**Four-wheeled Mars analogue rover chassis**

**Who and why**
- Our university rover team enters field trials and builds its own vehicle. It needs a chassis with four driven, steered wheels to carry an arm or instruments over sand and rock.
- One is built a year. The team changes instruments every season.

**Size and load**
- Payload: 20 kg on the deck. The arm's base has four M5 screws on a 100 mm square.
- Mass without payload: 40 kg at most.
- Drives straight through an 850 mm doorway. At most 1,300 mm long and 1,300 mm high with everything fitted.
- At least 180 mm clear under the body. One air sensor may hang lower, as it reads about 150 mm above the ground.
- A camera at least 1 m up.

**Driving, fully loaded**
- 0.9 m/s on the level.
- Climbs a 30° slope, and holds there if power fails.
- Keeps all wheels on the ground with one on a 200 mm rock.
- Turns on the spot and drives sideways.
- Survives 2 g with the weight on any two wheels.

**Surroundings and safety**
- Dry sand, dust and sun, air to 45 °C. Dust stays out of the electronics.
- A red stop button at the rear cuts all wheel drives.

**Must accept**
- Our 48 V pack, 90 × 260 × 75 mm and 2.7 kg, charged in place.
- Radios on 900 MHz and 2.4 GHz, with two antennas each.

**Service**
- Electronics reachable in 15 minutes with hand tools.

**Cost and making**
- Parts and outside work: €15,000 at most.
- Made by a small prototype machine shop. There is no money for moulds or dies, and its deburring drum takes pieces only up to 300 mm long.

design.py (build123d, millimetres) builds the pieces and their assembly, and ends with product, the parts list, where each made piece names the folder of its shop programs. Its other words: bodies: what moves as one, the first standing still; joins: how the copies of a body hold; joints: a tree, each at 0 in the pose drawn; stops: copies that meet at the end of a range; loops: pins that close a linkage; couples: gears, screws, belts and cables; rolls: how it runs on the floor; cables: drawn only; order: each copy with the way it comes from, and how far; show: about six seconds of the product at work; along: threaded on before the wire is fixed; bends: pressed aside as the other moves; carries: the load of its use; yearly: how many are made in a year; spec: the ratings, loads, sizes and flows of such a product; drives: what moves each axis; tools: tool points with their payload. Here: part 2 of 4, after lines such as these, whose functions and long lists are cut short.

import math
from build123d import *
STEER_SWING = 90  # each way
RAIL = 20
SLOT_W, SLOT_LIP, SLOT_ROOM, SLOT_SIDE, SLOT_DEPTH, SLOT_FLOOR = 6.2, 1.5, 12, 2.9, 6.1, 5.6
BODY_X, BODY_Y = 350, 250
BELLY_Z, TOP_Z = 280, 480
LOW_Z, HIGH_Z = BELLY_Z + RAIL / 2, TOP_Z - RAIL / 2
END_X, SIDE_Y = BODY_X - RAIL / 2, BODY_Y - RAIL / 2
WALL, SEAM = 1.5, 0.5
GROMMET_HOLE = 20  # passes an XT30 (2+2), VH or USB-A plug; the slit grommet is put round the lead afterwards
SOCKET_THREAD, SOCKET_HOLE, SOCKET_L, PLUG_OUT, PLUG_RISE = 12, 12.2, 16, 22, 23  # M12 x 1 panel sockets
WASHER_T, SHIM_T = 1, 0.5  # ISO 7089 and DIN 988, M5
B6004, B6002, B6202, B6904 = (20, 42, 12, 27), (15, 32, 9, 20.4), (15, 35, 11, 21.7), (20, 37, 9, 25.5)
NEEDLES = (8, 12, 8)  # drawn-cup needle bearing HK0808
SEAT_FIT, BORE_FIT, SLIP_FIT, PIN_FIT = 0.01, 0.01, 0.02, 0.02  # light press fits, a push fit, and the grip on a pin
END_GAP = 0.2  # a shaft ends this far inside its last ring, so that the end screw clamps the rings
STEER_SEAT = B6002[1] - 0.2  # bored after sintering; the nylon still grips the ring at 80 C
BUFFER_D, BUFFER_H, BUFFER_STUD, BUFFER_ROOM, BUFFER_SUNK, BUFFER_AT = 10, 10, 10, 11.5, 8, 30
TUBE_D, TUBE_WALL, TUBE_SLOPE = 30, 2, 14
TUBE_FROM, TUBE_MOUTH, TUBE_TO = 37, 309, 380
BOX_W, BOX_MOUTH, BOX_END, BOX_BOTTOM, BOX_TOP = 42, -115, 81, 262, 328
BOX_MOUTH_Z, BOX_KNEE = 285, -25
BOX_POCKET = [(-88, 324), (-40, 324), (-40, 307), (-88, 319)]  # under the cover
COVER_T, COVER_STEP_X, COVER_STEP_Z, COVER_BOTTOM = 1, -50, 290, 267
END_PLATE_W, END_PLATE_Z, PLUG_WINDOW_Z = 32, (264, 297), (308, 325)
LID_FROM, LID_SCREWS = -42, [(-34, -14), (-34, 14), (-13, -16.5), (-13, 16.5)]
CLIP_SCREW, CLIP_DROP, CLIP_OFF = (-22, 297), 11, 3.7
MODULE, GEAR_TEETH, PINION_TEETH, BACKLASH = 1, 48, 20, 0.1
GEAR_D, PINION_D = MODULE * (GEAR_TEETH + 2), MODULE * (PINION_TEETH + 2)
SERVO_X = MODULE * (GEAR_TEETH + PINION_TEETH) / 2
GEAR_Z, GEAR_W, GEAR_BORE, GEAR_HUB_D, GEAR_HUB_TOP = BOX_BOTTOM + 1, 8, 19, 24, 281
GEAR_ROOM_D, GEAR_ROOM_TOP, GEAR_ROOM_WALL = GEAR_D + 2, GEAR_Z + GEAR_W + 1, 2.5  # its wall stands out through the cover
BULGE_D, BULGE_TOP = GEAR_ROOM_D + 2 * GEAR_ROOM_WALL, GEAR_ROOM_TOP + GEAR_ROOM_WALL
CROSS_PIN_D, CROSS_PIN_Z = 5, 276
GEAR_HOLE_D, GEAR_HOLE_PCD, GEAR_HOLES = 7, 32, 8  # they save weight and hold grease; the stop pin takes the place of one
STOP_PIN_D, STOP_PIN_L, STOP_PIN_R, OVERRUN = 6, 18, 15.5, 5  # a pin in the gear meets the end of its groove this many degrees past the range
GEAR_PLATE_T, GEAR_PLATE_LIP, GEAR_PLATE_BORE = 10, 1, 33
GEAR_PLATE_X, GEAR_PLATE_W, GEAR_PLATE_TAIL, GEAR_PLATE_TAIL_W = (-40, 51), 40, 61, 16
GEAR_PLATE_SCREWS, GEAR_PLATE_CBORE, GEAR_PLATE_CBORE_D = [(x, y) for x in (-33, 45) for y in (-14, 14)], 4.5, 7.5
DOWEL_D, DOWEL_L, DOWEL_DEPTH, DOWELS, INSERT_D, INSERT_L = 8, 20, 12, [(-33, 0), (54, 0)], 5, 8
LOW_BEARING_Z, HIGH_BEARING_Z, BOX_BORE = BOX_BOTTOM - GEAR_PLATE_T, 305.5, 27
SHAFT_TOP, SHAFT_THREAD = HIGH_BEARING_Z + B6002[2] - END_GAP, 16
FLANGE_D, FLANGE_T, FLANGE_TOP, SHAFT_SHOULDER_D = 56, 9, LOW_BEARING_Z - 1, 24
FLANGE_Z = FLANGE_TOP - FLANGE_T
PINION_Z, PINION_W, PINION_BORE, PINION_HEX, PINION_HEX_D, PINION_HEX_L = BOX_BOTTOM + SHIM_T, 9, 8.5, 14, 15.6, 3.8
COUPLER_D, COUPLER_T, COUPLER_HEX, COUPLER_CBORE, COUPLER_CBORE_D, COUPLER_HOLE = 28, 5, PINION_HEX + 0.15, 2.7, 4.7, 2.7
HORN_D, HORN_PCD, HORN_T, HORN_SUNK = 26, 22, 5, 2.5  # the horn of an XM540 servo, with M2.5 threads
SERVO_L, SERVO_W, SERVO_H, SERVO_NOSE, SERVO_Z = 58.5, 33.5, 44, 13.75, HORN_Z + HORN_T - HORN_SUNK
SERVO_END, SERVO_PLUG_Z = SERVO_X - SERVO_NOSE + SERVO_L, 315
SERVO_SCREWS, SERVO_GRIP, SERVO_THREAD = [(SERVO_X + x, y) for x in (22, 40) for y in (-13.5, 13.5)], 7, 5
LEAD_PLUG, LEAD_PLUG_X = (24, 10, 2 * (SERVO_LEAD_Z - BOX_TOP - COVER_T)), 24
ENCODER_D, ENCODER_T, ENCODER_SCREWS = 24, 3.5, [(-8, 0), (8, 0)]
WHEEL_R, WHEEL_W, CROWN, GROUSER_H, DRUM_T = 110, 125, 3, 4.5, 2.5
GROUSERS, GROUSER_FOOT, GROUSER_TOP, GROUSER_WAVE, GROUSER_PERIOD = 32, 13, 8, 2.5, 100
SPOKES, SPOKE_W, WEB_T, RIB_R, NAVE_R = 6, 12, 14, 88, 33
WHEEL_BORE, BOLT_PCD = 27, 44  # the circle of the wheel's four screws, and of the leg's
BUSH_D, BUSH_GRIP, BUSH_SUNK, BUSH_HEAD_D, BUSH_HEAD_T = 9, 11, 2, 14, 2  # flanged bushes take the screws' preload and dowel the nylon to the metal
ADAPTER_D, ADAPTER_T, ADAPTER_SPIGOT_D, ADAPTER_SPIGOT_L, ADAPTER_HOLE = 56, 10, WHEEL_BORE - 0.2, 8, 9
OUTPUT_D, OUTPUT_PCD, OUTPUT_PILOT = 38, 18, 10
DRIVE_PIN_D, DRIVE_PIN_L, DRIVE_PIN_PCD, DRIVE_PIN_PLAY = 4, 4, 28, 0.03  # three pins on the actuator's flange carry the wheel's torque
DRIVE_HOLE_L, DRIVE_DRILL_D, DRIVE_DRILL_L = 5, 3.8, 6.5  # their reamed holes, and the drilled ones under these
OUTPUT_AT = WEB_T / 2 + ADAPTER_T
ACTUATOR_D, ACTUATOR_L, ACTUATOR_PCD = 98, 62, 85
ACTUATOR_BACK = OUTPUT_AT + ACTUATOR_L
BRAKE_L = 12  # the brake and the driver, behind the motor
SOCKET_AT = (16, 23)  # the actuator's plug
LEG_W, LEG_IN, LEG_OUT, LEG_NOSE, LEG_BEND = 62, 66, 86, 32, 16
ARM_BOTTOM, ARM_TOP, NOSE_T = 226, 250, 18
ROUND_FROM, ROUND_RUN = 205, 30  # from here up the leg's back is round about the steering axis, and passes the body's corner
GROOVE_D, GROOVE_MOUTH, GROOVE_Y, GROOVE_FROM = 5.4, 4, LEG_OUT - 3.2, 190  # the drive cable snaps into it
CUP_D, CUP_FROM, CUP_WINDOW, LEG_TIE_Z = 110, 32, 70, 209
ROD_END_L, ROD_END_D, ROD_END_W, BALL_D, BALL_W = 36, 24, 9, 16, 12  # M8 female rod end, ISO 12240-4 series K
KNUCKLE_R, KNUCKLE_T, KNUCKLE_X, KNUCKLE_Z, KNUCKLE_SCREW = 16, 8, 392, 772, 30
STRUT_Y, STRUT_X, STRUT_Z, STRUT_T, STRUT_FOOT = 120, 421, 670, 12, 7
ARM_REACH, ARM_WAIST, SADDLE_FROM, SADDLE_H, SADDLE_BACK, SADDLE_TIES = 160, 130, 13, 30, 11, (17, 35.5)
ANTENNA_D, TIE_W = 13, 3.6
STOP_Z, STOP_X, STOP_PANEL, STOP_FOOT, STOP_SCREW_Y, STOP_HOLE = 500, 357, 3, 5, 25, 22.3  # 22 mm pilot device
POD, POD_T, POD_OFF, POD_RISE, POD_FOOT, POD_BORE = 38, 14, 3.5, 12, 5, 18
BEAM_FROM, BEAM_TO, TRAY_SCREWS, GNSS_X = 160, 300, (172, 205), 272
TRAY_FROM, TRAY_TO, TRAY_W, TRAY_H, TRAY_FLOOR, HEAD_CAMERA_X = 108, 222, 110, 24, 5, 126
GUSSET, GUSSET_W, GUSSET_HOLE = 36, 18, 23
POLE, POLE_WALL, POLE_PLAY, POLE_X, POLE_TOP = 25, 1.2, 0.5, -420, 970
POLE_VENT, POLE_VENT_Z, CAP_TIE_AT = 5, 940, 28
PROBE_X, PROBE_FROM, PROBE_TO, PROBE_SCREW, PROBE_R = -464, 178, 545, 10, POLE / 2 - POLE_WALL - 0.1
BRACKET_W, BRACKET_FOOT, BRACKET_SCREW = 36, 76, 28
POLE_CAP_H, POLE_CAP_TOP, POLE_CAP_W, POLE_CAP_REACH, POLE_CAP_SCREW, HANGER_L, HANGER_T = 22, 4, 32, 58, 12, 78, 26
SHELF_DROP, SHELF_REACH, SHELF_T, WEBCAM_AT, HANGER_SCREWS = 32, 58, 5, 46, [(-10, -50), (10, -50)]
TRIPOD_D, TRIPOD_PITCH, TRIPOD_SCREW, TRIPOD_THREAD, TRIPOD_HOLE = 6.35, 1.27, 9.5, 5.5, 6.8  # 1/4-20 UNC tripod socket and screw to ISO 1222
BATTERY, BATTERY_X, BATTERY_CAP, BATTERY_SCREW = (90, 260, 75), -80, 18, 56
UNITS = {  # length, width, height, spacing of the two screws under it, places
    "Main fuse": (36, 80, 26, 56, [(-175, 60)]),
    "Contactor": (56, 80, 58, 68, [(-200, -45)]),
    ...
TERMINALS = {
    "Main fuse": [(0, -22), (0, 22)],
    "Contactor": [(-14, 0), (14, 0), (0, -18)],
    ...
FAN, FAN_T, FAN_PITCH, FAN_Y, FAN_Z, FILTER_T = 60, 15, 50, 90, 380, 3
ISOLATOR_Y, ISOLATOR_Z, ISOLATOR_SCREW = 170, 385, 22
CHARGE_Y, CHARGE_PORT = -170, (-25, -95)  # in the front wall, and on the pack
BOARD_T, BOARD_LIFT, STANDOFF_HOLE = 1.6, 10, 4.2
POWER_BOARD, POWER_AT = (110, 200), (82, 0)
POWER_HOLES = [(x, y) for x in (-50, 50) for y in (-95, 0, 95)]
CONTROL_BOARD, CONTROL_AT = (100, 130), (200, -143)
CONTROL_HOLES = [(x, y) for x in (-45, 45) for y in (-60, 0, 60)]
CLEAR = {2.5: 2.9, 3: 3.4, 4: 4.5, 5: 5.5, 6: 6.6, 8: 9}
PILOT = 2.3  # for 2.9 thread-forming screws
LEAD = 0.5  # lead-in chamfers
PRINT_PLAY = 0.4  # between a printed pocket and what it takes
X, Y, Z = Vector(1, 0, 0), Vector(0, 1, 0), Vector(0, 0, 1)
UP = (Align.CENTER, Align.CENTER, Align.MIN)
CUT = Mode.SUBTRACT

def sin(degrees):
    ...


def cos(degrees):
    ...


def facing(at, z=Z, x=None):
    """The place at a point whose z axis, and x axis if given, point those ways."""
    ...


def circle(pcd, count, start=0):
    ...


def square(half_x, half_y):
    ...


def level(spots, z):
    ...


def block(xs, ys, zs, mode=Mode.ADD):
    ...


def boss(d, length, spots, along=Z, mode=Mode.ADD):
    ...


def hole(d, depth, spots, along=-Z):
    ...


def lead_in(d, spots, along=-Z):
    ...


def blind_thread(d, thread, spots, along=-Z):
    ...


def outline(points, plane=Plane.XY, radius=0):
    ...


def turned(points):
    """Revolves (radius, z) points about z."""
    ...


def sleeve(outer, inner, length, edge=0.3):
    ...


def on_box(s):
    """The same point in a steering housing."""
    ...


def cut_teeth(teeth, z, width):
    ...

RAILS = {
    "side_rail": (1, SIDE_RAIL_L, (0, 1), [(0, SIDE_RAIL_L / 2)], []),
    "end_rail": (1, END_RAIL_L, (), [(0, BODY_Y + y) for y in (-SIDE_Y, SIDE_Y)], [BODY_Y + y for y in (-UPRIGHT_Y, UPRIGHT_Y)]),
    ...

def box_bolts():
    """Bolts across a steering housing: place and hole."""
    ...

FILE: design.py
def make_steering_housing():
    """With its cover on the +y side."""
    side = [(BOX_MOUTH, BOX_MOUTH_Z), (BOX_KNEE, BOX_BOTTOM), (BOX_END, BOX_BOTTOM), (BOX_END, BOX_TOP), (BOX_MOUTH + 5, BOX_TOP)]
    room = (SERVO_END - SERVO_L - PRINT_PLAY, SERVO_END + PRINT_PLAY)
    down_tube, ring_top = Vector(cos(TUBE_SLOPE), 0, -sin(TUBE_SLOPE)), HIGH_BEARING_Z + B6002[2]
    with BuildPart() as part:
        extrude(outline(side, Plane.XZ, 2), BOX_W / 2, both=True)
        boss(BULGE_D, BULGE_TOP - BOX_BOTTOM, [(0, 0, BOX_BOTTOM)])
        block((GEAR_PLATE_X[0], 0), (-BOX_W / 2, BOX_W / 2), (BOX_BOTTOM, GEAR_ROOM_TOP))
        extrude(outline(BOX_POCKET, Plane.XZ.offset(-BOX_W / 2), 2), BOX_W - 4, dir=-Y, mode=CUT)
        hole(TUBE_D + PRINT_PLAY, 120, [(on_box(TUBE_TO)[0], 0, on_box(TUBE_TO)[1])], -down_tube)
        with Locations(facing((on_box(TUBE_MOUTH)[0], 0, on_box(TUBE_MOUTH)[1]), down_tube)):
            Cone(TUBE_D / 2 + 1.4, TUBE_D / 2, 7, align=UP, mode=CUT)
        for d, x in ((GEAR_ROOM_D, 0), (PINION_D + 2, SERVO_X)):  # packed with grease, and closed by the gear plate
            hole(d, GEAR_ROOM_TOP - BOX_BOTTOM, [(x, 0, GEAR_ROOM_TOP)])
        with BuildSketch(Plane.XY.offset(GEAR_Z)) as groove:  # of the stop pin
            SlotArc(CenterArc((0, 0), STOP_PIN_R, 180 - STEER_SWING - OVERRUN, 2 * (STEER_SWING + OVERRUN), mode=Mode.PRIVATE), STOP_PIN_D + 2 * PRINT_PLAY)
        extrude(groove.sketch, STOP_PIN_L + 1, dir=Z, mode=CUT)
        hole(BOX_BORE, BOX_TOP - BOX_BOTTOM, [(0, 0, BOX_TOP)])
        hole(STEER_SEAT, BOX_TOP - HIGH_BEARING_Z, [(0, 0, BOX_TOP)])
        hole(STEER_SEAT + 2 * LEAD, BOX_TOP - ring_top, [(0, 0, BOX_TOP)])
        lead_in(STEER_SEAT, [(0, 0, ring_top)])
        block(room, (-SERVO_W / 2 - PRINT_PLAY, SERVO_W / 2 + PRINT_PLAY), (SERVO_Z, BOX_TOP), CUT)
        block((0, room[0]), (-3, 3), (BOX_TOP - 5, BOX_TOP), CUT)  # the way of the encoder's lead
        block((room[1], BOX_END), (-END_PLATE_W / 2, END_PLATE_W / 2), PLUG_WINDOW_Z, CUT)
        hole(COUPLER_D + 1, SERVO_Z - GEAR_ROOM_TOP, [(SERVO_X, 0, SERVO_Z)])  # the servo lifts out with its coupler
        hole(CLEAR[2.5], SERVO_GRIP, level(SERVO_SCREWS, SERVO_Z))
        hole(8.4, SERVO_Z - SERVO_GRIP - BOX_BOTTOM, level(SERVO_SCREWS, BOX_BOTTOM), Z)
        hole(DOWEL_D + SLIP_FIT, DOWEL_DEPTH, level(DOWELS, BOX_BOTTOM), Z)
        lead_in(DOWEL_D + SLIP_FIT, level(DOWELS, BOX_BOTTOM), Z)
        hole(INSERT_D, INSERT_L + 1, level(GEAR_PLATE_SCREWS, BOX_BOTTOM), Z)
        hole(PILOT, 10, level(LID_SCREWS, BOX_TOP))
        hole(PILOT, 10, [(CLIP_SCREW[0], -BOX_W / 2, CLIP_SCREW[1])], Y)
        for (x, z), d in box_bolts():
            hole(d, BOX_W, [(x, -BOX_W / 2, z)], Y)
    return part.part


def make_mirrored_housing():
    housing = make_steering_housing()
    with BuildPart() as part:
        mirror(housing, about=Plane.XZ)
    return part.part


def make_housing_cover():
    notch, over_gear = math.ceil(math.sqrt(BULGE_D ** 2 - BOX_W ** 2) / 2), BULGE_TOP + SEAM
    with BuildPart() as part:
        extrude(outline([(BOX_MOUTH + 2, COVER_STEP_Z), (COVER_STEP_X, COVER_STEP_Z), (COVER_STEP_X, COVER_BOTTOM), (-notch, COVER_BOTTOM), (-notch, over_gear), (notch, over_gear),
                         (notch, COVER_BOTTOM), (BOX_END, COVER_BOTTOM), (BOX_END, BOX_TOP), (BOX_MOUTH + 6, BOX_TOP)], radius=1), COVER_T, dir=Z)
        for (x, z), d in box_bolts():
            hole(d, COVER_T, [(x, z, COVER_T)])
    return part.part


def make_housing_lid():
    with BuildPart() as part:
        extrude(outline([(LID_FROM, -BOX_W / 2), (BOX_END, -BOX_W / 2), (BOX_END, BOX_W / 2), (LID_FROM, BOX_W / 2)], radius=2), COVER_T, dir=Z)
        hole(3.2, COVER_T, level(LID_SCREWS, COVER_T))
        hole(COUPLER_HOLE, COVER_T, level(ENCODER_SCREWS, COVER_T))
    return part.part


def make_housing_end():
    """The bright plate on a housing's end."""
    with BuildPart() as part:
        extrude(outline([(-END_PLATE_W / 2, END_PLATE_Z[0]), (END_PLATE_W / 2, END_PLATE_Z[0]), (END_PLATE_W / 2, END_PLATE_Z[1]), (-END_PLATE_W / 2, END_PLATE_Z[1])], radius=1),
                COVER_T, dir=Z)
    return part.part


def make_gear_plate():
    """Its underside on z = 0. It holds the lower steering bearing and the pinion's pin, and so sets the mesh."""
    pins = level(DOWELS + [(SERVO_X, 0)], 0)
    with BuildPart() as part:
        with BuildSketch() as plan:
            Circle(BULGE_D / 2)
            for to, width in ((GEAR_PLATE_X[1], GEAR_PLATE_W), (GEAR_PLATE_TAIL, GEAR_PLATE_TAIL_W)):
                with Locations((GEAR_PLATE_X[0], 0)):
                    Rectangle(to - GEAR_PLATE_X[0], width, align=(Align.MIN, Align.CENTER))
            fillet([v for v in plan.vertices() if abs(v.Y) > 1], 3)
        extrude(amount=GEAR_PLATE_T)
        hole(B6904[1] - BORE_FIT, GEAR_PLATE_T - GEAR_PLATE_LIP, [(0, 0, 0)], Z)
        lead_in(B6904[1] - BORE_FIT, [(0, 0, 0)], Z)
        hole(GEAR_PLATE_BORE, GEAR_PLATE_T, [(0, 0, 0)], Z)
        hole(DOWEL_D - PIN_FIT, GEAR_PLATE_T, pins, Z)
        hole(CLEAR[4], GEAR_PLATE_T, level(GEAR_PLATE_SCREWS, 0), Z)
        hole(GEAR_PLATE_CBORE_D, GEAR_PLATE_CBORE, level(GEAR_PLATE_SCREWS, 0), Z)
    return part.part


def steering_shaft_profile():
    """From the flange up. Each seat is smaller than the one below it, so no ring is driven over another's seat."""
    f, s, low, gear, high = FLANGE_D / 2, SHAFT_SHOULDER_D / 2, (B6904[0] + SEAT_FIT) / 2, (GEAR_BORE - SLIP_FIT) / 2, (B6002[0] - SEAT_FIT) / 2
    step = LOW_BEARING_Z + B6904[2] - END_GAP
    return [(f - LEAD, FLANGE_Z), (f, FLANGE_Z + LEAD), (f, FLANGE_TOP), (s, FLANGE_TOP), (s, LOW_BEARING_Z), (low, LOW_BEARING_Z), (low, step - LEAD), (gear, step),
            (gear, HIGH_BEARING_Z - LEAD), (gear - LEAD, HIGH_BEARING_Z), (high, HIGH_BEARING_Z), (high, SHAFT_TOP - LEAD), (high - LEAD, SHAFT_TOP)]


def bush_seats(z, thick):
    """Four threads through a flange from its face at z, each under the counterbore that takes a bush."""
    hole(BUSH_D, BUSH_SUNK, level(circle(BOLT_PCD, 4, 45), z), Z)
    hole(5, thick, level(circle(BOLT_PCD, 4, 45), z), Z)


def make_steering_shaft():
    with BuildPart() as part:
        turned([(0, FLANGE_Z)] + steering_shaft_profile() + [(0, SHAFT_TOP)])
        bush_seats(FLANGE_Z, FLANGE_T)
        hole(CROSS_PIN_D, GEAR_HUB_D, [(0, -GEAR_HUB_D / 2, CROSS_PIN_Z)], Y)
        blind_thread(6, SHAFT_THREAD, [(0, 0, SHAFT_TOP)])
    return part.part


def gear_profile():
    """From the lower hub, which bears on the bearing's inner ring, up."""
    hub, foot = GEAR_HUB_D / 2, LOW_BEARING_Z + B6904[2]
    return [(hub, foot), (hub, GEAR_Z), (GEAR_D / 2, GEAR_Z), (GEAR_D / 2, GEAR_Z + GEAR_W), (hub, GEAR_Z + GEAR_W), (hub, GEAR_HUB_TOP - LEAD), (hub - LEAD, GEAR_HUB_TOP)]


def gear_holes():
    return level(circle(GEAR_HOLE_PCD, GEAR_HOLES, 180)[1:], GEAR_Z)


def make_steering_gear():
    with BuildPart() as part:
        turned([(GEAR_BORE / 2, gear_profile()[0][1])] + gear_profile() + [(GEAR_BORE / 2, GEAR_HUB_TOP)])
        cut_teeth(GEAR_TEETH, GEAR_Z, GEAR_W)
        hole(CROSS_PIN_D - PIN_FIT, GEAR_HUB_D, [(0, -GEAR_HUB_D / 2, CROSS_PIN_Z)], Y)
        hole(STOP_PIN_D - PIN_FIT, GEAR_W, [(-STOP_PIN_R, 0, GEAR_Z)], Z)
        hole(GEAR_HOLE_D, GEAR_W, gear_holes(), Z)
    return part.part


def make_steering_pinion():  # it runs on a needle bearing of its own; the servo gives only torque, through the hexagon
    with BuildPart() as part:
        hexagon(PINION_HEX, PINION_W, PINION_HEX_L)
        boss(PINION_HEX_D, PINION_HEX_L, [(0, 0, PINION_W)], mode=Mode.INTERSECT)
        boss(PINION_D, PINION_W, [(0, 0, 0)])
        cut_teeth(PINION_TEETH, 0, PINION_W)
        hole(NEEDLES[1] - BORE_FIT, NEEDLES[2], [(0, 0, 0)], Z)
        hole(PINION_BORE, PINION_W + PINION_HEX_L, [(0, 0, 0)], Z)
    return part.part


def make_horn_coupler():
    with BuildPart() as part:
        turned(sleeve(COUPLER_D, COUPLER_HEX - 1, COUPLER_T))
        hexagon(COUPLER_HEX, 0, COUPLER_T, CUT)
        hole(COUPLER_HOLE, COUPLER_T, level(circle(HORN_PCD, 4, 45), 0), Z)
        hole(COUPLER_CBORE_D, COUPLER_CBORE, level(circle(HORN_PCD, 4, 45), 0), Z)
    return part.part


# ---------------------------------------------------------------- leg and wheel
def bush_profile():
    """From the nose to the back of the head, whose underside is z = 0."""
    r, head, nose = (BUSH_D - 2 * SLIP_FIT) / 2, BUSH_HEAD_D / 2, -BUSH_GRIP - BUSH_SUNK
    return [(r - 0.3, nose), (r, nose + 0.3), (r, 0), (head, 0), (head, BUSH_HEAD_T)]


def make_clamp_bush():
    with BuildPart() as part:
        turned([(CLEAR[5] / 2, bush_profile()[0][1])] + bush_profile() + [(CLEAR[5] / 2, BUSH_HEAD_T)])
    return part.part


def bush_holes(z, thick):
    """Four reamed holes through nylon from its face at z, counterbored for the heads of the bushes."""
    hole(BUSH_D, thick, level(circle(BOLT_PCD, 4, 45), z), Z)
    hole(BUSH_HEAD_D + PRINT_PLAY, thick - BUSH_GRIP, level(circle(BOLT_PCD, 4, 45), z), Z)


def make_leg():
    """z from the floor, +y inboard."""
    beyond = LEG_OUT + 10
    with BuildPart() as part:
        with BuildSketch(Plane.YZ) as side:
            Polygon((-LEG_NOSE, ARM_TOP - NOSE_T), (10 - LEG_NOSE, ARM_BOTTOM), (LEG_IN, ARM_BOTTOM), (LEG_IN, WHEEL_R + 92), (CUP_FROM + 6, WHEEL_R + 50), (CUP_FROM + 6, WHEEL_R),
                    (LEG_OUT, WHEEL_R), (LEG_OUT, ARM_TOP), (-LEG_NOSE, ARM_TOP), align=None)
            for corner, r in (((LEG_IN, ARM_BOTTOM), 8), ((LEG_IN, WHEEL_R + 92), 20)):
                fillet(side.vertices().sort_by_distance(corner)[0], r)
        extrude(amount=LEG_W / 2, both=True)
        with BuildSketch(Plane.XZ.offset(-LEG_OUT)) as keyhole:
            with Locations((0, WHEEL_R)):
                Circle(CUP_D / 2)
                Rectangle(LEG_W, 80, align=(Align.CENTER, Align.MIN))
            fillet(keyhole.vertices().filter_by_position(Axis.Y, WHEEL_R + 30, WHEEL_R + 60), 30)
        extrude(amount=LEG_OUT - LEG_IN)
        boss(CUP_D, LEG_OUT - CUP_FROM, [(0, CUP_FROM, WHEEL_R)], Y)
        with BuildSketch(Plane.XY.offset(ARM_BOTTOM)) as nose:
            with Locations((0, -LEG_NOSE)):
                Rectangle(LEG_W + 2, 12)
                RectangleRounded(LEG_W, 20, 6, align=(Align.CENTER, Align.MIN), mode=CUT)
        extrude(nose.sketch, ARM_TOP - ARM_BOTTOM, dir=Z, mode=CUT)
        with BuildSketch(Plane.XZ) as back:
            Polygon((beyond, ROUND_FROM - ROUND_RUN), (beyond, ARM_TOP + 1), (LEG_NOSE, ARM_TOP + 1), (LEG_NOSE, ARM_TOP), (LEG_OUT, ARM_TOP), (LEG_OUT, ROUND_FROM),
                    (LEG_OUT + 6, ROUND_FROM - ROUND_RUN), align=None)
            fillet([v for v in back.vertices() if (v.X, v.Y) == (LEG_OUT, ARM_TOP)], LEG_BEND)
        revolve(back.sketch, Axis.Z, 180, mode=CUT)
        hole(GROOVE_D, ARM_TOP - GROOVE_FROM, [(0, GROOVE_Y, ARM_TOP)])
        extrude(outline([(GROOVE_Y, ARM_TOP), (GROOVE_Y, GROOVE_FROM), (beyond, GROOVE_FROM), (beyond, ARM_TOP)], Plane.YZ), GROOVE_MOUTH / 2, both=True, mode=CUT)
        extrude(outline([(GROOVE_Y - GROOVE_D / 2 - 0.1, GROOVE_FROM + 8), (LEG_OUT + 1, GROOVE_FROM - 18), (LEG_OUT + 1, GROOVE_FROM + 8)], Plane.YZ), GROOVE_D / 2 + 0.1, both=True, mode=CUT)
        hole(ACTUATOR_D + 2 * PRINT_PLAY, ACTUATOR_BACK - CUP_FROM, [(0, CUP_FROM, WHEEL_R)], Y)
        lead_in(ACTUATOR_D + 2 * PRINT_PLAY, [(0, CUP_FROM, WHEEL_R)], Y)
        hole(CUP_WINDOW, LEG_OUT - ACTUATOR_BACK, [(0, LEG_OUT, WHEEL_R)], -Y)
        lead_in(CUP_WINDOW, [(0, LEG_OUT, WHEEL_R)], -Y)
        screws = [(x, LEG_OUT, WHEEL_R + z) for x, z in circle(ACTUATOR_PCD, 6)]
        hole(CLEAR[4], LEG_OUT - ACTUATOR_BACK, screws, -Y)
        hole(8.2, 2.5, screws, -Y)
        hole(FLANGE_D + PRINT_PLAY, ARM_TOP - FLANGE_Z, [(0, 0, ARM_TOP)])
        lead_in(FLANGE_D + PRINT_PLAY, [(0, 0, ARM_TOP)])
        bush_holes(ARM_BOTTOM, FLANGE_Z - ARM_BOTTOM)
    return part.part


def crowned(outer, inner):
    """The section between two crowned radii, as they are in the middle plane."""
    with BuildSketch(Plane.XZ) as sketch:
        with BuildLine():
            arcs = [ThreePointArc((r - CROWN, -WHEEL_W / 2), (r, 0), (r - CROWN, WHEEL_W / 2)) for r in (outer, inner)]
            Line(arcs[0] @ 0, arcs[1] @ 0)
            Line(arcs[0] @ 1, arcs[1] @ 1)
        make_face()
    return sketch.sketch


def grouser_band(radius, width):
    heights = [(WHEEL_W + 4) * (k / 10 - 0.5) for k in range(11)]
    with BuildSketch(Plane.YZ.offset(radius)) as sketch:
        with BuildLine():
            flanks = [Spline(*[(way * width / 2 + GROUSER_WAVE * sin(360 * z / GROUSER_PERIOD), z) for z in heights]) for way in (-1, 1)]
            Line(flanks[0] @ 0, flanks[1] @ 0)
            Line(flanks[0] @ 1, flanks[1] @ 1)
        make_face()
    return sketch.sketch


def make_wheel():
    """About z, +z inboard."""
    drum = WHEEL_R - GROUSER_H
    inside = drum - DRUM_T
    with BuildPart() as grouser:
        loft([grouser_band(drum - CROWN - 3, GROUSER_FOOT), grouser_band(WHEEL_R + 0.5, GROUSER_TOP)], ruled=True)
        revolve(crowned(WHEEL_R, drum - 1), Axis.Z, mode=Mode.INTERSECT)
    with BuildPart() as part:
        with BuildSketch() as web:
            Circle(RIB_R)
            Circle(NAVE_R, mode=CUT)
            with PolarLocations(RIB_R / 2, SPOKES):
                Rectangle(RIB_R + 4, SPOKE_W, mode=CUT)
            fillet(web.vertices(), 5)
        turned([(WHEEL_BORE / 2, -WEB_T / 2), (inside - 6, -WEB_T / 2), (inside + 1, -WEB_T), (inside + 1, WEB_T), (inside - 6, WEB_T / 2), (WHEEL_BORE / 2, WEB_T / 2)])
        extrude(web.sketch, WEB_T, both=True, mode=CUT)
        chamfer([e for z in (-WEB_T / 2, WEB_T / 2) for f in part.faces().filter_by(Plane.XY) if abs(f.center().Z - z) < 0.01
                 for w in f.inner_wires() if w.length > 100 for e in w.edges()], 1.5)
        bush_holes(-WEB_T / 2, WEB_T)
        lead_in(WHEEL_BORE, [(0, 0, WEB_T / 2)])
        revolve(crowned(drum, inside), Axis.Z)
        with PolarLocations(0, GROUSERS):
            add(grouser.part)
    return part.part


def adapter_profile():
    s, r = ADAPTER_SPIGOT_D / 2, ADAPTER_D / 2
    return [(s - LEAD, -ADAPTER_SPIGOT_L), (s, LEAD - ADAPTER_SPIGOT_L), (s, 0), (r - LEAD, 0), (r, LEAD), (r, ADAPTER_T - LEAD), (r - LEAD, ADAPTER_T)]


def drive_pins(z):
    """The actuator's drive pins stand between its screws."""
    return level(circle(DRIVE_PIN_PCD, 3, 30), z)


def make_hub_adapter():
    """The wheel's seat on z = 0."""
    with BuildPart() as part:
        turned([(OUTPUT_PILOT / 2, -ADAPTER_SPIGOT_L)] + adapter_profile() + [(OUTPUT_PILOT / 2, ADAPTER_T)])
        hole(CLEAR[4], ADAPTER_T + ADAPTER_SPIGOT_L, level(circle(OUTPUT_PCD, 6), ADAPTER_T))
        hole(ADAPTER_HOLE, ADAPTER_T, level(circle(BOLT_PCD, 4), ADAPTER_T))
        bush_seats(0, ADAPTER_T)
        hole(DRIVE_PIN_D, DRIVE_HOLE_L, drive_pins(ADAPTER_T))
        hole(DRIVE_DRILL_D, DRIVE_DRILL_L, drive_pins(ADAPTER_T))
        with Locations(*[facing(p, -Z) for p in drive_pins(ADAPTER_T - DRIVE_DRILL_L)]):
            Cone(DRIVE_DRILL_D / 2, 0, 0.3 * DRIVE_DRILL_D, align=UP, mode=CUT)
        lead_in(DRIVE_PIN_D, drive_pins(ADAPTER_T))
    return part.part


# ---------------------------------------------------------------- antenna brackets: flat on z = 0, y upward, the knuckle at the origin
def make_antenna_arm():
    neck, tip, top = ARM_REACH - SADDLE_BACK - 4, ARM_REACH - ANTENNA_D / 2 + 0.8, SADDLE_FROM + SADDLE_H
    with BuildPart() as part:
        with BuildSketch() as side:
            Polygon((-13, 6), (9, 10), (10, 19), (26, 19), (ARM_WAIST, 23), (neck, SADDLE_FROM), (tip, SADDLE_FROM), (tip, top), (neck, top), (ARM_WAIST, 36),
                    (16, 58), (-9, 58), (-9, 36), align=None)
            fillet(side.vertices().filter_by_position(Axis.X, ARM_WAIST - 1, ARM_WAIST + 1), 20)
            Circle(KNUCKLE_R)
            with Locations(*[(ARM_REACH - SADDLE_BACK - 1, y + TIE_W / 2) for y in SADDLE_TIES]):
                Rectangle(2, TIE_W + 0.6, mode=CUT)
        extrude(amount=KNUCKLE_T, dir=Z)
        hole(ANTENNA_D, SADDLE_H, [(ARM_REACH, SADDLE_FROM, KNUCKLE_T / 2)], Y)
        hole(CLEAR[4], KNUCKLE_T, [(0, 0, KNUCKLE_T)])
    return part.part


def make_antenna_strut():
    """x down to its screw, y rearward."""
    x, y = STRUT_Z - HIGH_Z, BODY_X - STRUT_X
    with BuildPart() as part:
        extrude(outline([(x + 6, y), (x + 6, y + STRUT_FOOT), (x - 8, y + STRUT_FOOT), (x - 22, y + STRUT_T + 6), (4, 1), (0, 1 - STRUT_T), (x - 18, y + 3), (x - 10, y)]),
                2 * KNUCKLE_T, dir=Z)
        boss(2 * KNUCKLE_R, KNUCKLE_T, [(0, 0, 0)])
        hole(2 * KNUCKLE_R + 1, KNUCKLE_T, [(0, 0, 2 * KNUCKLE_T)])
        hole(CLEAR[4], KNUCKLE_T, [(0, 0, KNUCKLE_T)])
        hole(CLEAR[5], STRUT_FOOT, [(x, y, KNUCKLE_T)], Y)
    return part.part


def make_post_knuckle():
    x = BODY_X + RAIL - KNUCKLE_X
    with BuildPart() as part:
        block((x, x + 5), (-8, KNUCKLE_SCREW + 9), (0, 2 * KNUCKLE_T))
        extrude(outline([(x, -8), (-4, -15), (0, KNUCKLE_R), (x, KNUCKLE_SCREW - 8)]), KNUCKLE_T, dir=Z)
        boss(2 * KNUCKLE_R, KNUCKLE_T, [(0, 0, 0)])
        hole(CLEAR[4], KNUCKLE_T, [(0, 0, KNUCKLE_T)])
        hole(CLEAR[5], 5, [(x, KNUCKLE_SCREW, KNUCKLE_T)], X)
    return part.part


# ---------------------------------------------------------------- small brackets
def make_stop_bracket():
    """x from the slot of the rail under it."""
    face, high = STOP_X - END_X, STOP_Z - TOP_Z - WALL
    with BuildPart() as part:
        block((face, face + STOP_PANEL), (-20, 20), (0, high + 17))
        for way in (-1, 1):
            block((-8, face + STOP_PANEL), (way * 16.5, way * (STOP_SCREW_Y + 7)), (0, STOP_FOOT))
            extrude(outline([(-8, STOP_FOOT), (face, STOP_FOOT), (face, high + 17)], Plane.XZ.offset(way * 18.25)), 1.75, both=True)
            hole(CLEAR[5], STOP_FOOT, [(0, way * STOP_SCREW_Y, STOP_FOOT)])
        hole(STOP_HOLE, STOP_PANEL, [(face, 0, high)], X)
    return part.part


def make_camera_pod():
    """x outward from the slot of the rail under it."""
    back = RAIL / 2 + POD_OFF
    with BuildPart() as part:
        with BuildSketch(Plane.YZ.offset(back)):
            with Locations((0, POD_RISE)):
                RectangleRounded(POD, POD, 2)
        extrude(amount=POD_T)
        with BuildSketch(Plane.YZ.offset(back + POD_T)):
            with Locations((0, POD_RISE)):
                RectangleRounded(POD - 8, POD - 8, 1)
        extrude(amount=-1, mode=CUT)
        block((-5.5, back), (-12, 12), (0, POD_FOOT))
        hole(POD_BORE + 0.4, POD_T, [(back, 0, POD_RISE)], X)  # the camera's USB plug passes
        hole(CLEAR[5], POD_FOOT, [(0, 0, POD_FOOT)])
    return part.part

def make_pole_bracket():
    with BuildPart() as part:
        with BuildSketch() as plan:
            with Locations((-BODY_X, 0)):
                Rectangle(5, BRACKET_FOOT, align=(Align.MAX, Align.CENTER))
                Rectangle(-PROBE_X - BODY_X + BRACKET_W / 2, BRACKET_W, align=(Align.MAX, Align.CENTER))
            fillet(plan.vertices().group_by(Axis.X)[0], 10)
            fillet(plan.vertices().filter_by_position(Axis.X, -BODY_X - 6, -BODY_X - 4).filter_by_position(Axis.Y, -BRACKET_W / 2 - 1, BRACKET_W / 2 + 1), 4)
            with Locations((POLE_X, 0)):
                Rectangle(POLE + POLE_PLAY, POLE + POLE_PLAY, mode=CUT)
            with Locations(((POLE_X - BODY_X + POLE / 2) / 2, 0)):
                RectangleRounded(42, POLE - 2, 5, mode=CUT)
            with Locations((PROBE_X, 0)):
                Circle((POLE + POLE_PLAY) / 2, mode=CUT)
        extrude(amount=RAIL / 2, both=True)
        hole(CLEAR[4], BRACKET_W, [(x, -BRACKET_W / 2, 0) for x in (POLE_X, PROBE_X)], Y)
        hole(CLEAR[5], 5, [(-BODY_X, way * BRACKET_SCREW, 0) for way in (-1, 1)], -X)
    return part.part


def make_front_pole():
    with BuildPart() as part:
        with BuildSketch(Plane.XY.offset(BELLY_Z)):
            Rectangle(POLE, POLE)
            Rectangle(POLE - 2 * POLE_WALL, POLE - 2 * POLE_WALL, mode=CUT)
        extrude(amount=POLE_TOP - BELLY_Z)
        hole(CLEAR[4], POLE, [(0, POLE / 2, z) for z in (LOW_Z, HIGH_Z, POLE_TOP - POLE_CAP_SCREW)], -Y)
        hole(POLE_VENT, POLE / 2, [(POLE / 2, 0, POLE_VENT_Z)], -X)
    return part.part


def make_probe_tube():
    with BuildPart() as part:
        boss(POLE, PROBE_TO - PROBE_FROM, [(0, 0, PROBE_FROM)])
        hole(POLE - 2 * POLE_WALL, PROBE_TO - PROBE_FROM, [(0, 0, PROBE_TO)])
        hole(CLEAR[4], POLE, [(0, POLE / 2, z) for z in (LOW_Z, HIGH_Z)], -Y)
        hole(CLEAR[3], POLE / 2, [(0, POLE / 2, z) for z in (PROBE_FROM + PROBE_SCREW, PROBE_TO - PROBE_SCREW)], -Y)
    return part.part


def make_pole_cap():
    """The pole's top on z = 0."""
    w, socket = POLE_CAP_W / 2, (POLE + POLE_PLAY) / 2
    with BuildPart() as part:
        extrude(outline([(w, POLE_CAP_TOP), (-POLE_CAP_REACH, POLE_CAP_TOP), (-POLE_CAP_REACH, -POLE_CAP_H - HANGER_L), (HANGER_T - POLE_CAP_REACH, -POLE_CAP_H - HANGER_L),
                         (HANGER_T - POLE_CAP_REACH, -POLE_CAP_H), (w, -POLE_CAP_H)], Plane.XZ, 2), w, both=True)
        boss(18, 14, [(0, 0, POLE_CAP_TOP)])
        block((-socket, socket), (-socket, socket), (-POLE_CAP_H, 0), CUT)
        block((4 - POLE_CAP_REACH, HANGER_T - POLE_CAP_REACH - 4), (4 - w, w - 4), (-POLE_CAP_H - HANGER_L, HANGER_SCREWS[0][1] - 7), CUT)
        hole(CLEAR[4], POLE_CAP_W, [(0, -w, -POLE_CAP_SCREW)], Y)
        hole(PILOT, 11, [(-POLE_CAP_REACH, y, z) for y, z in HANGER_SCREWS], X)
    return part.part


def make_webcam_shelf():
    """Its back on x = 0, z from the pole's top."""
    w, low, under = POLE_CAP_W / 2, HANGER_SCREWS[0][1] - 9, -SHELF_DROP - SHELF_T
    with BuildPart() as part:
        extrude(outline([(0, 4), (-4, 4), (-4, -SHELF_DROP), (-SHELF_REACH, -SHELF_DROP), (-SHELF_REACH, under), (-4, under), (-4, low), (0, low)], Plane.XZ), w, both=True)
        extrude(outline([(-4, under), (8 - WEBCAM_AT, under), (-4, low)], Plane.XZ), 4, both=True)
        hole(3.2, 4, [(0, y, z) for y, z in HANGER_SCREWS], -X)
        hole(TRIPOD_HOLE, SHELF_T, [(-WEBCAM_AT, 0, -SHELF_DROP)])
    return part.part


def make_head_tray():
    with BuildPart() as part:
        with BuildSketch():
            with Locations(((TRAY_FROM + TRAY_TO) / 2, 0)):
                RectangleRounded(TRAY_TO - TRAY_FROM, TRAY_W, 12)
        extrude(amount=TRAY_H)
        chamfer(part.edges().group_by(Axis.Z)[0], 3)
        with BuildSketch(Plane.XY.offset(TRAY_FLOOR)):
            with Locations(((TRAY_FROM + TRAY_TO) / 2, 0)):
                RectangleRounded(TRAY_TO - TRAY_FROM - 6, TRAY_W - 6, 9)
        extrude(amount=TRAY_H, mode=CUT)
        block((TRAY_FROM, TRAY_FROM + 10), (12 - TRAY_W / 2, TRAY_W / 2 - 12), (TRAY_FLOOR, TRAY_H), CUT)  # the camera's window
        hole(CLEAR[5], TRAY_FLOOR, [(x, 0, TRAY_FLOOR) for x in TRAY_SCREWS])
        hole(TRIPOD_HOLE, TRAY_FLOOR, [(HEAD_CAMERA_X, 0, TRAY_FLOOR)])
    return part.part


def make_battery_cap():
    """Over one end of the pack, that end on y = 0."""
    half, high, end = BATTERY[0] / 2 + PRINT_PLAY, BATTERY[2], PRINT_PLAY + 3
    with BuildPart() as part:
        block((-half - 3, half + 3), (-BATTERY_CAP, end), (0, high + 3))
        block((-BATTERY_SCREW - 7, BATTERY_SCREW + 7), (-BATTERY_CAP, end), (0, 5))
        block((-half, half), (-BATTERY_CAP, PRINT_PLAY), (0, high), CUT)
        hole(CLEAR[4], 5, [(way * BATTERY_SCREW, -BATTERY_CAP / 2, 5) for way in (-1, 1)])
    return part.part


def bare_board(size, holes):
    with BuildPart() as part:
        with BuildSketch():
            RectangleRounded(*size, 3)
        extrude(amount=BOARD_T)
        hole(3.2, BOARD_T, level(holes, BOARD_T))
    return part.part


def make_power_board():
    return bare_board(POWER_BOARD, POWER_HOLES)


def make_control_board():
    return bare_board(CONTROL_BOARD, CONTROL_HOLES)


# ---------------------------------------------------------------- bought parts
CAP_HEAD = {2.5: (4.5, 2), 3: (5.5, 2.5), 4: (7, 3), 5: (8.5, 4), 6: (10, 5), 8: (13, 6)}  # ISO 4762: head, key
BUTTON_HEAD = {3: (5.7, 1.65, 2), 4: (7.6, 2.2, 2.5), 5: (9.5, 2.75, 3), 6: (10.5, 3.3, 4), TRIPOD_D: (11.1, 3.35, 4)}  # ISO 7380, ASME B18.3: head, height, key
LOCK_NUT = {4: (7, 3.2, 5), 5: (8, 4.7, 6.2), 6: (10, 5.2, 7)}  # ISO 10511: flats, hexagon, height


def hexagon(flats, z, height, mode=Mode.ADD):
    with BuildSketch(Plane.XY.offset(z)) as sketch:
        RegularPolygon(flats / 2, 6, major_radius=False)
    extrude(sketch.sketch, height, mode=mode)


def shank(d, length):
    return [(0, -length), (0.39 * d, -length), (d / 2, 0.12 * d - length), (d / 2, 0)]


def make_cap_screw(d, length):
    head, key = CAP_HEAD[d]
    with BuildPart() as part:
        turned(shank(d, length) + [(head / 2, 0), (head / 2, 0.9 * d), (0.45 * head, d), (0, d)])
        hexagon(key, 0.45 * d, d, CUT)
    return part.part


def make_button_screw(d, length):
    head, high, key = BUTTON_HEAD[d]
    with BuildPart() as part:
        turned(shank(d, length) + [(head / 2, 0), (head / 2, 0.15 * high), (0.42 * head, 0.55 * high), (0.64 * key, high), (0, high)])
        hexagon(key, 0.4 * high, high, CUT)
    return part.part


def make_tapping_screw(length):
    with BuildPart() as part:
        turned([(0, -length), (0.3, -length), (1.45, 2.3 - length), (1.45, 0), (2.75, 0), (2.75, 1.4), (1.8, 2.4), (0, 2.4)])
        block((-1.4, 1.4), (-0.3, 0.3), (1.1, 2.4), CUT)
        block((-0.3, 0.3), (-1.4, 1.4), (1.1, 2.4), CUT)
    return part.part


def make_lock_nut(d):
    flats, body, high = LOCK_NUT[d]
    with BuildPart() as part:
        hexagon(flats, 0, body)
        boss(0.93 * flats, high, [(0, 0, 0)])
        hole(d, high, [(0, 0, high)])
    return part.part


def make_thin_nut(d, flats, high):
    with BuildPart() as part:
        hexagon(flats, 0, high)
        hole(d, high, [(0, 0, high)])
    return part.part


def make_magnet_screw():
    with BuildPart() as part:
        turned(shank(6, 14) + [(0, 0)])
        hexagon(10, 0, 4)
        boss(8, 6, [(0, 0, 0)])
    return part.part


def make_insert():
    with BuildPart() as part:
        boss(INSERT_D, INSERT_L, [(0, 0, 0)], -Z)
        hole(4, INSERT_L, [(0, 0, 0)])
    return part.part


def make_ring(outer, inner, high):
    with BuildPart() as part:
        boss(outer, high, [(0, 0, 0)])
        hole(inner, high, [(0, 0, high)])
    return part.part


def make_pin(d, length):
    with BuildPart() as part:
        turned([(0, 0), (d / 2 - 0.6, 0), (d / 2, 0.6), (d / 2, length - 0.6), (d / 2 - 0.6, length), (0, length)])
    return part.part


def make_link_stud():  # half a turn of a rod end on it trims the body's pitch
    with BuildPart() as part:
        turned([(0, -32), (3.4, -32), (4, -31.4), (4, 0), (0, 0)])
    return part.part


def make_slot_nut(d):
    """The rail's face on z = 0, the slot along x."""
    half = [(2.9, -0.6), (2.9, -SLOT_LIP), (5, -SLOT_LIP), (5, -3.4), (3.5, -5)]
    with BuildPart() as part:
        extrude(outline(half + [(-y, z) for y, z in half[::-1]], Plane.YZ), 5, both=True)
        hole(d, 5, [(0, 0, 0)])
    return part.part


def make_inner_ring(size):
    return make_ring(size[3], size[0], size[2])


def make_outer_ring(size):
    with BuildPart() as part:
        turned(sleeve(size[1], size[3] + 0.2, size[2]))
        for z, way in ((0, Z), (size[2], -Z)):  # the seals lie below the rings' faces
            hole(size[1] - 0.6 * (size[1] - size[3]) / 2 - 1, 0.4, [(0, 0, z)], way)
    return part.part


def make_rod_end():
    """The eye along y, the shank toward -z."""
    with BuildPart() as part:
        boss(ROD_END_D, ROD_END_W, [(0, -ROD_END_W / 2, 0)], Y)
        turned([(0, -9), (3.5, -9), (6.25, -14), (6.25, -ROD_END_L), (0, -ROD_END_L)])
        hexagon(13, -ROD_END_L, 20)
        Sphere(BALL_D / 2 + 0.03, mode=CUT)
        hole(8, 17, [(0, 0, -ROD_END_L)], Z)
    return part.part


def make_rod_end_ball():
    with BuildPart() as part:
        Sphere(BALL_D / 2)
        Box(BALL_D + 1, BALL_D + 1, BALL_W, mode=Mode.INTERSECT)
        hole(8, BALL_W, [(0, 0, BALL_W / 2)])
    return part.part


def make_buffer():
    with BuildPart() as part:
        boss(BUFFER_D, BUFFER_H, [(0, 0, 0)])
        boss(4, BUFFER_STUD, [(0, 0, 0)], -Z)
    return part.part


def make_grommet(panel, lead):
    r, groove, bore = GROMMET_HOLE / 2 + 1, GROMMET_HOLE / 2, lead / 2
    with BuildPart() as part:
        turned([(bore, -1.2), (groove, -1.2), (r, 0), (groove, 0), (groove, panel), (r + 1, panel), (r + 1, panel + 1.2), (bore, panel + 1.2)])
    return part.part


def make_panel_socket(angled=True):
    """The panel's face on z = 0."""
    with BuildPart() as part:
        turned(shank(SOCKET_THREAD, SOCKET_L) + [(9, 0), (9, 3), (7.5, 3), (7.5, 14), (0, 14)])
        if angled:
            boss(13, PLUG_RISE + 6, [(0, 0, 0)])
            boss(9, PLUG_OUT, [(0, 0, PLUG_RISE)], X)
    return part.part


def make_actuator_case():
    """About z, from the wheel's middle plane."""
    r, front = ACTUATOR_D / 2, OUTPUT_AT + 2
    with BuildPart() as part:
        turned([(OUTPUT_D / 2 + 0.05, front), (35, front), (36, front + 8), (r - 1, front + 8), (r, front + 9), (r, ACTUATOR_BACK - 1), (r - 1, ACTUATOR_BACK), (0, ACTUATOR_BACK),
                (0, OUTPUT_AT + 16.05), (OUTPUT_D / 2 + 0.05, OUTPUT_AT + 16.05)])
        boss(CUP_WINDOW - 0.6, BRAKE_L, [(0, 0, ACTUATOR_BACK)])  # the cover of brake and driver
        block((SOCKET_AT[0] - 7, SOCKET_AT[0] + 7), (-SOCKET_AT[1] - 3, -SOCKET_AT[1] + 3), (ACTUATOR_BACK, ACTUATOR_BACK + BRAKE_L + 4))  # XT30 (2+2) socket
        hole(4, 9, level(circle(ACTUATOR_PCD, 6), ACTUATOR_BACK))
    return part.part


def make_actuator_output():
    with BuildPart() as part:
        boss(OUTPUT_D, 16, [(0, 0, OUTPUT_AT)])
        boss(OUTPUT_PILOT - 0.03, 4, [(0, 0, OUTPUT_AT)], -Z)
        boss(DRIVE_PIN_D - DRIVE_PIN_PLAY, DRIVE_PIN_L, drive_pins(OUTPUT_AT), -Z)
        hole(4, 9, level(circle(OUTPUT_PCD, 6), OUTPUT_AT), Z)
    return part.part


def make_servo_case():
    with BuildPart() as part:
        block((SERVO_END - SERVO_L, SERVO_END), (-SERVO_W / 2, SERVO_W / 2), (SERVO_Z, SERVO_Z + SERVO_H))
        fillet(part.edges().filter_by(Axis.Z), 1.5)
        block((SERVO_END - 2, SERVO_END), (-7, 7), (SERVO_PLUG_Z - 3.5, SERVO_PLUG_Z + 3.5), CUT)  # four-pin socket
        block((SERVO_X + 6, SERVO_X + 13), (-7, 7), (SERVO_Z + SERVO_H, SERVO_Z + SERVO_H + 3))  # a second one, for the encoder
        hole(HORN_D + 0.2, HORN_SUNK + 0.05, [(SERVO_X, 0, SERVO_Z)], Z)
        hole(12.1, 8.05, [(SERVO_X, 0, SERVO_Z)], Z)
        hole(2.5, SERVO_THREAD, level(SERVO_SCREWS, SERVO_Z), Z)
    return part.part


def make_servo_horn():
    """Its face on z = 0."""
    with BuildPart() as part:
        boss(HORN_D, HORN_T, [(0, 0, 0)])
        boss(12, HORN_T - HORN_SUNK + 8, [(0, 0, 0)])
        boss(10, 2, [(0, 0, 0)], -Z)
        hole(2.5, HORN_T, level(circle(HORN_PCD, 8), 0), Z)
    return part.part


def make_encoder():
    """Hangs under z = 0."""
    with BuildPart() as part:
        boss(ENCODER_D, ENCODER_T, [(0, 0, 0)], -Z)
        hole(2.5, ENCODER_T, level(ENCODER_SCREWS, 0))
    return part.part


def make_cable_clip(screw_hole):
    """A P-clip under a nut or a screw's head, its loop along x."""
    with BuildPart() as part:
        block((-5, 5), (-CLIP_DROP, 5), (0, 1))
        boss(2 * CLIP_OFF, 10, [(-5, -CLIP_DROP, CLIP_OFF)], X)
        hole(2 * CLIP_OFF - 2, 10, [(-5, -CLIP_DROP, CLIP_OFF)], X)
        hole(screw_hole, 1, [(0, 0, 1)])
    return part.part


def make_tube_tie():
    """Round a rocker tube and the cable that lies on its -x side."""
    with BuildPart() as part:
        for grow, mode in ((1, Mode.ADD), (0, CUT)):
            with BuildSketch():
                Circle(TUBE_D / 2 + grow)
                with Locations((-TUBE_D / 2 - 2.2, 0)):
                    Circle(2.4 + grow)
                with Locations((-TUBE_D / 2, 0)):
                    Rectangle(4.4, 4.8 + 2 * grow)
            extrude(amount=TIE_W, mode=mode)
    return part.part


def make_pole_tie(width):
    """Round the front pole and the cable on its +x side."""
    with BuildPart() as part:
        for grow, mode in ((1, Mode.ADD), (0, CUT)):
            h = POLE / 2 + grow
            extrude(outline([(-h, -h), (h, -h), (h + 6, -4), (h + 6, 4), (h, h), (-h, h)]), width, dir=Z, mode=mode)
    return part.part


def make_cap_tie():
    """Round the arm of the pole's cap, which runs along z here."""
    with BuildPart() as part:
        for grow, mode in ((1, Mode.ADD), (0, CUT)):
            block((-POLE_CAP_H - grow, POLE_CAP_TOP + grow), (-POLE_CAP_W / 2 - grow, POLE_CAP_W / 2 + grow), (0, TIE_W), mode)
    return part.part


def make_antenna_tie():
    """Round an antenna and through the slot of its arm, on the -x side."""
    with BuildPart() as part:
        for grow, mode in ((0.8, Mode.ADD), (0, CUT)):
            r, back, half = ANTENNA_D / 2 + grow, -SADDLE_BACK - grow, KNUCKLE_T / 2 + grow
            with BuildSketch():
                Circle(r)
                Polygon((back, -half), (0, -half), (0, half), (back, half), align=None)
            extrude(amount=TIE_W, mode=mode)
    return part.part


def make_leg_tie():
    """Round a leg and the cable in its groove, with its tail left on."""
    with BuildPart() as part:
        for grow, mode in ((1, Mode.ADD), (0, CUT)):
            with BuildSketch():
                Circle(LEG_OUT + grow)
                with Locations((0, LEG_IN - grow)):
                    Rectangle(LEG_W + 2 * grow, LEG_OUT, align=(Align.CENTER, Align.MIN), mode=Mode.INTERSECT)
            extrude(amount=TIE_W, mode=mode)
        block((-LEG_W / 2 - 5, -LEG_W / 2 - 0.5), (LEG_IN + 7, LEG_IN + 13), (-0.7, TIE_W + 0.7))
        block((-LEG_W / 2 - 36, -LEG_W / 2 - 4), (LEG_IN + 9.5, LEG_IN + 10.5), (0, TIE_W))
    return part.part


def make_cable_tag():
    """A flag label round a cable along x."""
    with BuildPart() as part:
        boss(4.6, 20, [(-10, 0, 0)], X)
        extrude(outline([(-10, 0), (10, 0), (7, 26), (14, 38), (2, 40), (-10, 28)], Plane.XZ, 2), 0.3, both=True)
        hole(3.8, 20, [(-10, 0, 0)], X)
    return part.part


def make_lead_plug():
    """In a cable along x."""
    with BuildPart() as part:
        Box(*LEAD_PLUG)
        chamfer(part.edges().filter_by(Axis.X), 1.5)
    return part.part


def make_antenna(length, tip_d, bend):
    """The elbow at the origin, the plug below it."""
    with BuildPart() as part:
        r = ANTENNA_D / 2
        turned([(0, 0), (r, 0), (r, 0.45 * length), (tip_d / 2, 0.62 * length), (tip_d / 2, length - 2), (tip_d / 2 - 2, length), (0, length)])
        Sphere(r - 0.3)
        down = Vector(-sin(bend), 0, -cos(bend))
        boss(ANTENNA_D - 2, 20, [(0, 0, 0)], down)
        boss(8, 30, [(0, 0, 0)], down)  # SMA plug
    return part.part


def make_clamp_lever():
    with BuildPart() as part:
        turned(shank(5, 20) + [(5, 0), (5, 4), (6.5, 4), (6.5, 27), (5, 30), (0, 30)])
        extrude(outline([(0, 19), (40, 36), (42, 41), (38, 42), (0, 29)], Plane.XZ, 1), 3.5, both=True)
    return part.part


def make_gusset():
    """The corner at the origin, its legs along x and z."""
    with BuildPart() as part:
        extrude(outline([(0, 0), (GUSSET, 0), (GUSSET, 5), (5, GUSSET), (0, GUSSET)], Plane.XZ), GUSSET_W / 2, both=True)
        block((5, GUSSET), (2.5 - GUSSET_W / 2, GUSSET_W / 2 - 2.5), (5, GUSSET), CUT)
        hole(CLEAR[5], 5, [(GUSSET_HOLE, 0, 5)])
        hole(CLEAR[5], 5, [(5, 0, GUSSET_HOLE)], -X)
    return part.part


def make_stop_mushroom():
    """The panel's face on z = 0."""
    with BuildPart() as part:
        turned([(0, 4), (9, 4), (9, 12), (17, 13), (20, 15), (20, 23), (17, 26), (9, 27.5), (0, 28)])
    return part.part


def make_stop_bezel():
    with BuildPart() as part:
        turned([(0, -14), (11, -14), (11, 0), (14.5, 0), (14.5, 9), (13, 11), (9.05, 11), (9.05, 4), (0, 4)])
    return part.part


def make_stop_contact():
    with BuildPart() as part:
        block((-15, 15), (-15, 15), (-28, -STOP_PANEL))
        hole(22, 13, [(0, 0, -STOP_PANEL)])
    return part.part


def make_pod_camera():
    """Its flange on z = 0."""
    with BuildPart() as part:
        turned([(0, -9.5), (POD_BORE / 2, -9.5), (POD_BORE / 2, 0), (11, 0), (10, 3), (6, 4), (5, 2.5), (0, 3.5)])
    return part.part


def make_bar_camera(width, depth, high):
    """Looks along -x, with a tripod thread under it."""
    with BuildPart() as part:
        with BuildSketch(Plane.YZ):
            with Locations((0, high / 2)):
                RectangleRounded(width, high, high / 3)
        extrude(amount=depth / 2, both=True)
        hole(0.45 * high, 1.5, [(-depth / 2, y * width / 3, high / 2) for y in (-1, 0, 1)], X)
        hole(TRIPOD_D, TRIPOD_THREAD, [(0, 0, 0)], Z)
    return part.part


def make_position_antenna():
    with BuildPart() as part:
        turned(shank(5, 5) + [(23, 0), (23, 8), (19, 14), (10, 17), (0, 17.5)])
    return part.part


def make_probe_head():
    """The tube's end on z = 0."""
    with BuildPart() as part:
        r = PROBE_R
        turned([(0, -20), (r, -20), (r, 0), (18, 0), (18, 90), (16, 92), (5, 92), (5, 98), (0, 98)])
        hole(3, 9, [(0, r, -PROBE_SCREW)], -Y)
    return part.part


def make_probe_tip():
    with BuildPart() as part:
        r = PROBE_R
        turned([(0, -30), (1.5, -24), (1.5, -13), (9, -12), (9, -7), (5, -6), (5, -2), (POLE / 2, -2), (POLE / 2, 0), (r, 0), (r, 20), (0, 20)])
        hole(3, 9, [(0, r, PROBE_SCREW)], -Y)
    return part.part


def make_battery():
    with BuildPart() as part:
        Box(*BATTERY, align=UP)
        fillet(part.edges().filter_by(Axis.Y), 4)
        boss(10, 6, level([(0, -40), (0, 40), CHARGE_PORT], BATTERY[2]))
    return part.part


def make_unit(name, fins=0):
    """A boxed unit on the floor, with terminal studs or sockets and cooling fins on its top."""
    length, width, high, spacing = UNITS[name][:4]
    with BuildPart() as part:
        if name == "Contactor":
            Box(24, width, 8, align=UP)
            boss(length, high, [(0, 0, 0)])
        else:
            Box(length, width, high, align=UP)
            fillet(part.edges().filter_by(Axis.Z), 3)
        for k in range(fins):
            x = (k - (fins - 1) / 2) * 7
            block((x - 2, x + 2), (-width / 2 + 18, width / 2 - 18), (high - 8, high), CUT)
        boss(8, 6, level(TERMINALS[name], high))
        hole(4, 8, [(0, -spacing / 2, 0), (0, spacing / 2, 0)], Z)
    return part.part


def make_fan():
    with BuildPart() as part:
        with BuildSketch():
            RectangleRounded(FAN, FAN, 4)
            Circle(FAN / 2 - 1.5, mode=CUT)
            Circle(13)
            with PolarLocations(20, 7):
                Rectangle(19, 4, rotation=20)
        extrude(amount=FAN_T)
        hole(4.3, FAN_T, level(square(FAN_PITCH / 2, FAN_PITCH / 2), FAN_T))
    return part.part


def make_fan_filter():
    with BuildPart() as part:
        with BuildSketch():
            RectangleRounded(FAN, FAN, 4)
            Circle(FAN / 2 - 2, mode=CUT)
            with PolarLocations(0, 4):
                Rectangle(FAN / 2 - 1, 2, align=(Align.MIN, Align.CENTER))
        extrude(amount=FILTER_T)
        hole(4.3, FILTER_T, level(square(FAN_PITCH / 2, FAN_PITCH / 2), FILTER_T))
    return part.part


def make_isolator():
    """The wall's inner face on z = 0, the key outside at -z."""
    with BuildPart() as part:
        Box(44, 56, 40, align=UP)
        boss(24, 14, [(0, 0, 0)], -Z)
        block((-4, 4), (-11, 11), (-30, -14))
        boss(8, 6, [(-12, 0, 40), (12, 0, 40)])
        hole(4, 9, [(0, -ISOLATOR_SCREW, 0), (0, ISOLATOR_SCREW, 0)], Z)
    return part.part


# ---------------------------------------------------------------- where each copy sits, and the order in which they go together
places, bodies, joins, order = {}, {"chassis": []}, [], []
rail_groups = {}
SIDES, ENDS = {"left": -1, "right": 1}, {"front": -1, "rear": 1}


def fit(piece, place, body="chassis"):
    """Adds a copy to a body and gives its name."""
    places.setdefault(piece, []).append(place)
    bodies.setdefault(body, []).append(name := f"{piece}-{len(places[piece])}")
    return name


def spot(place, *point):
    return (place * Pos(*point)).position


def way_of(place, *way):
    return spot(place, *way) - place.position


def listed(vector):
    return [round(v, 4) for v in vector]


def put(steps, copies, way=None, travel=60, **more):
    steps.append({"put": [copies] if isinstance(copies, str) else list(copies), **({"from": listed(way), "travel": travel} if way else {}), **more})


def add_on(steps, piece, spots, body="chassis", way=None, travel=60):
    """Fits copies that all come in along their own z, or the way given."""
    copies = [fit(piece, place, body) for place in spots]
    put(steps, copies, way or way_of(spots[0], 0, 0, 1), travel)
    return copies


def fasten(steps, piece, place, points, z=Z, body="chassis", travel=None):
    """Screws or nuts at points of a place, their heads toward z."""
    length = float(piece.rpartition("x")[2]) if "screw" in piece else 10
    return add_on(steps, piece, [place * facing(p, z) for p in points], body, travel=travel or length + 20)


def group(steps, name, way, travel):
    """Steps that are done aside, and then put in as one."""
    steps.append({"group": name, "steps": (inside := [])})
    put(steps, "@" + name, way, travel)
    return inside


def rail(steps, piece, middle, x, y, way, travel=60):
    """A slotted rail by its middle and its x and y axes; the nuts of its slots are slid in before it is fitted."""
    along, length = x.cross(y), RAILS[piece.lower().replace(" ", "_")][1]
    name = fit(piece, facing(Vector(middle) - along * (length / 2), along, x))
    put(inside := group(steps, name.replace("-", " ").lower(), way, travel), name)
    rail_groups[name] = (inside, along, length)
    return name


def with_washers(steps, screw, place, points, z=Z, body="chassis"):
    add_on(steps, "Washer M5", [place * facing(p, z) for p in points], body, travel=30)
    return fasten(steps, screw, place, [Vector(p) + z * WASHER_T for p in points], z, body)


def into_slot(steps, screw, face, grip, seats, how=fasten):
    """Screws through a grip into slot nuts; seats: the rail, and the point on its face."""
    for name, point in seats:
        inside, along, length = rail_groups[name]
        nut = fit("Slot nut " + screw.split()[-1].partition("x")[0], facing(point, face, along))
        if len(inside) == 1:
            put(inside, [], along, length + 20)
        inside[1]["put"].append(nut)
    return how(steps, screw, WORLD, [Vector(point) + face * grip for _, point in seats], face)


def bearing(steps, number, place, outer_body, inner_body, way, housing):
    outer, inner = fit(f"Bearing {number} outer ring", place, outer_body), fit(f"Bearing {number} inner ring", place, inner_body)
    put(steps, [outer, inner], way, 90)
    joins.append([outer, housing, "press"])
    return inner


def grommets(steps, piece, sheet, spots):
    joins.extend([copy, sheet, "snap"] for copy in add_on(steps, piece, spots, travel=20))


def panel_socket(steps, piece, place):
    add_on(steps, piece, [place], travel=30)
    fasten(steps, "Thin nut M12x1", place, [(0, 0, -WALL)], -Z)
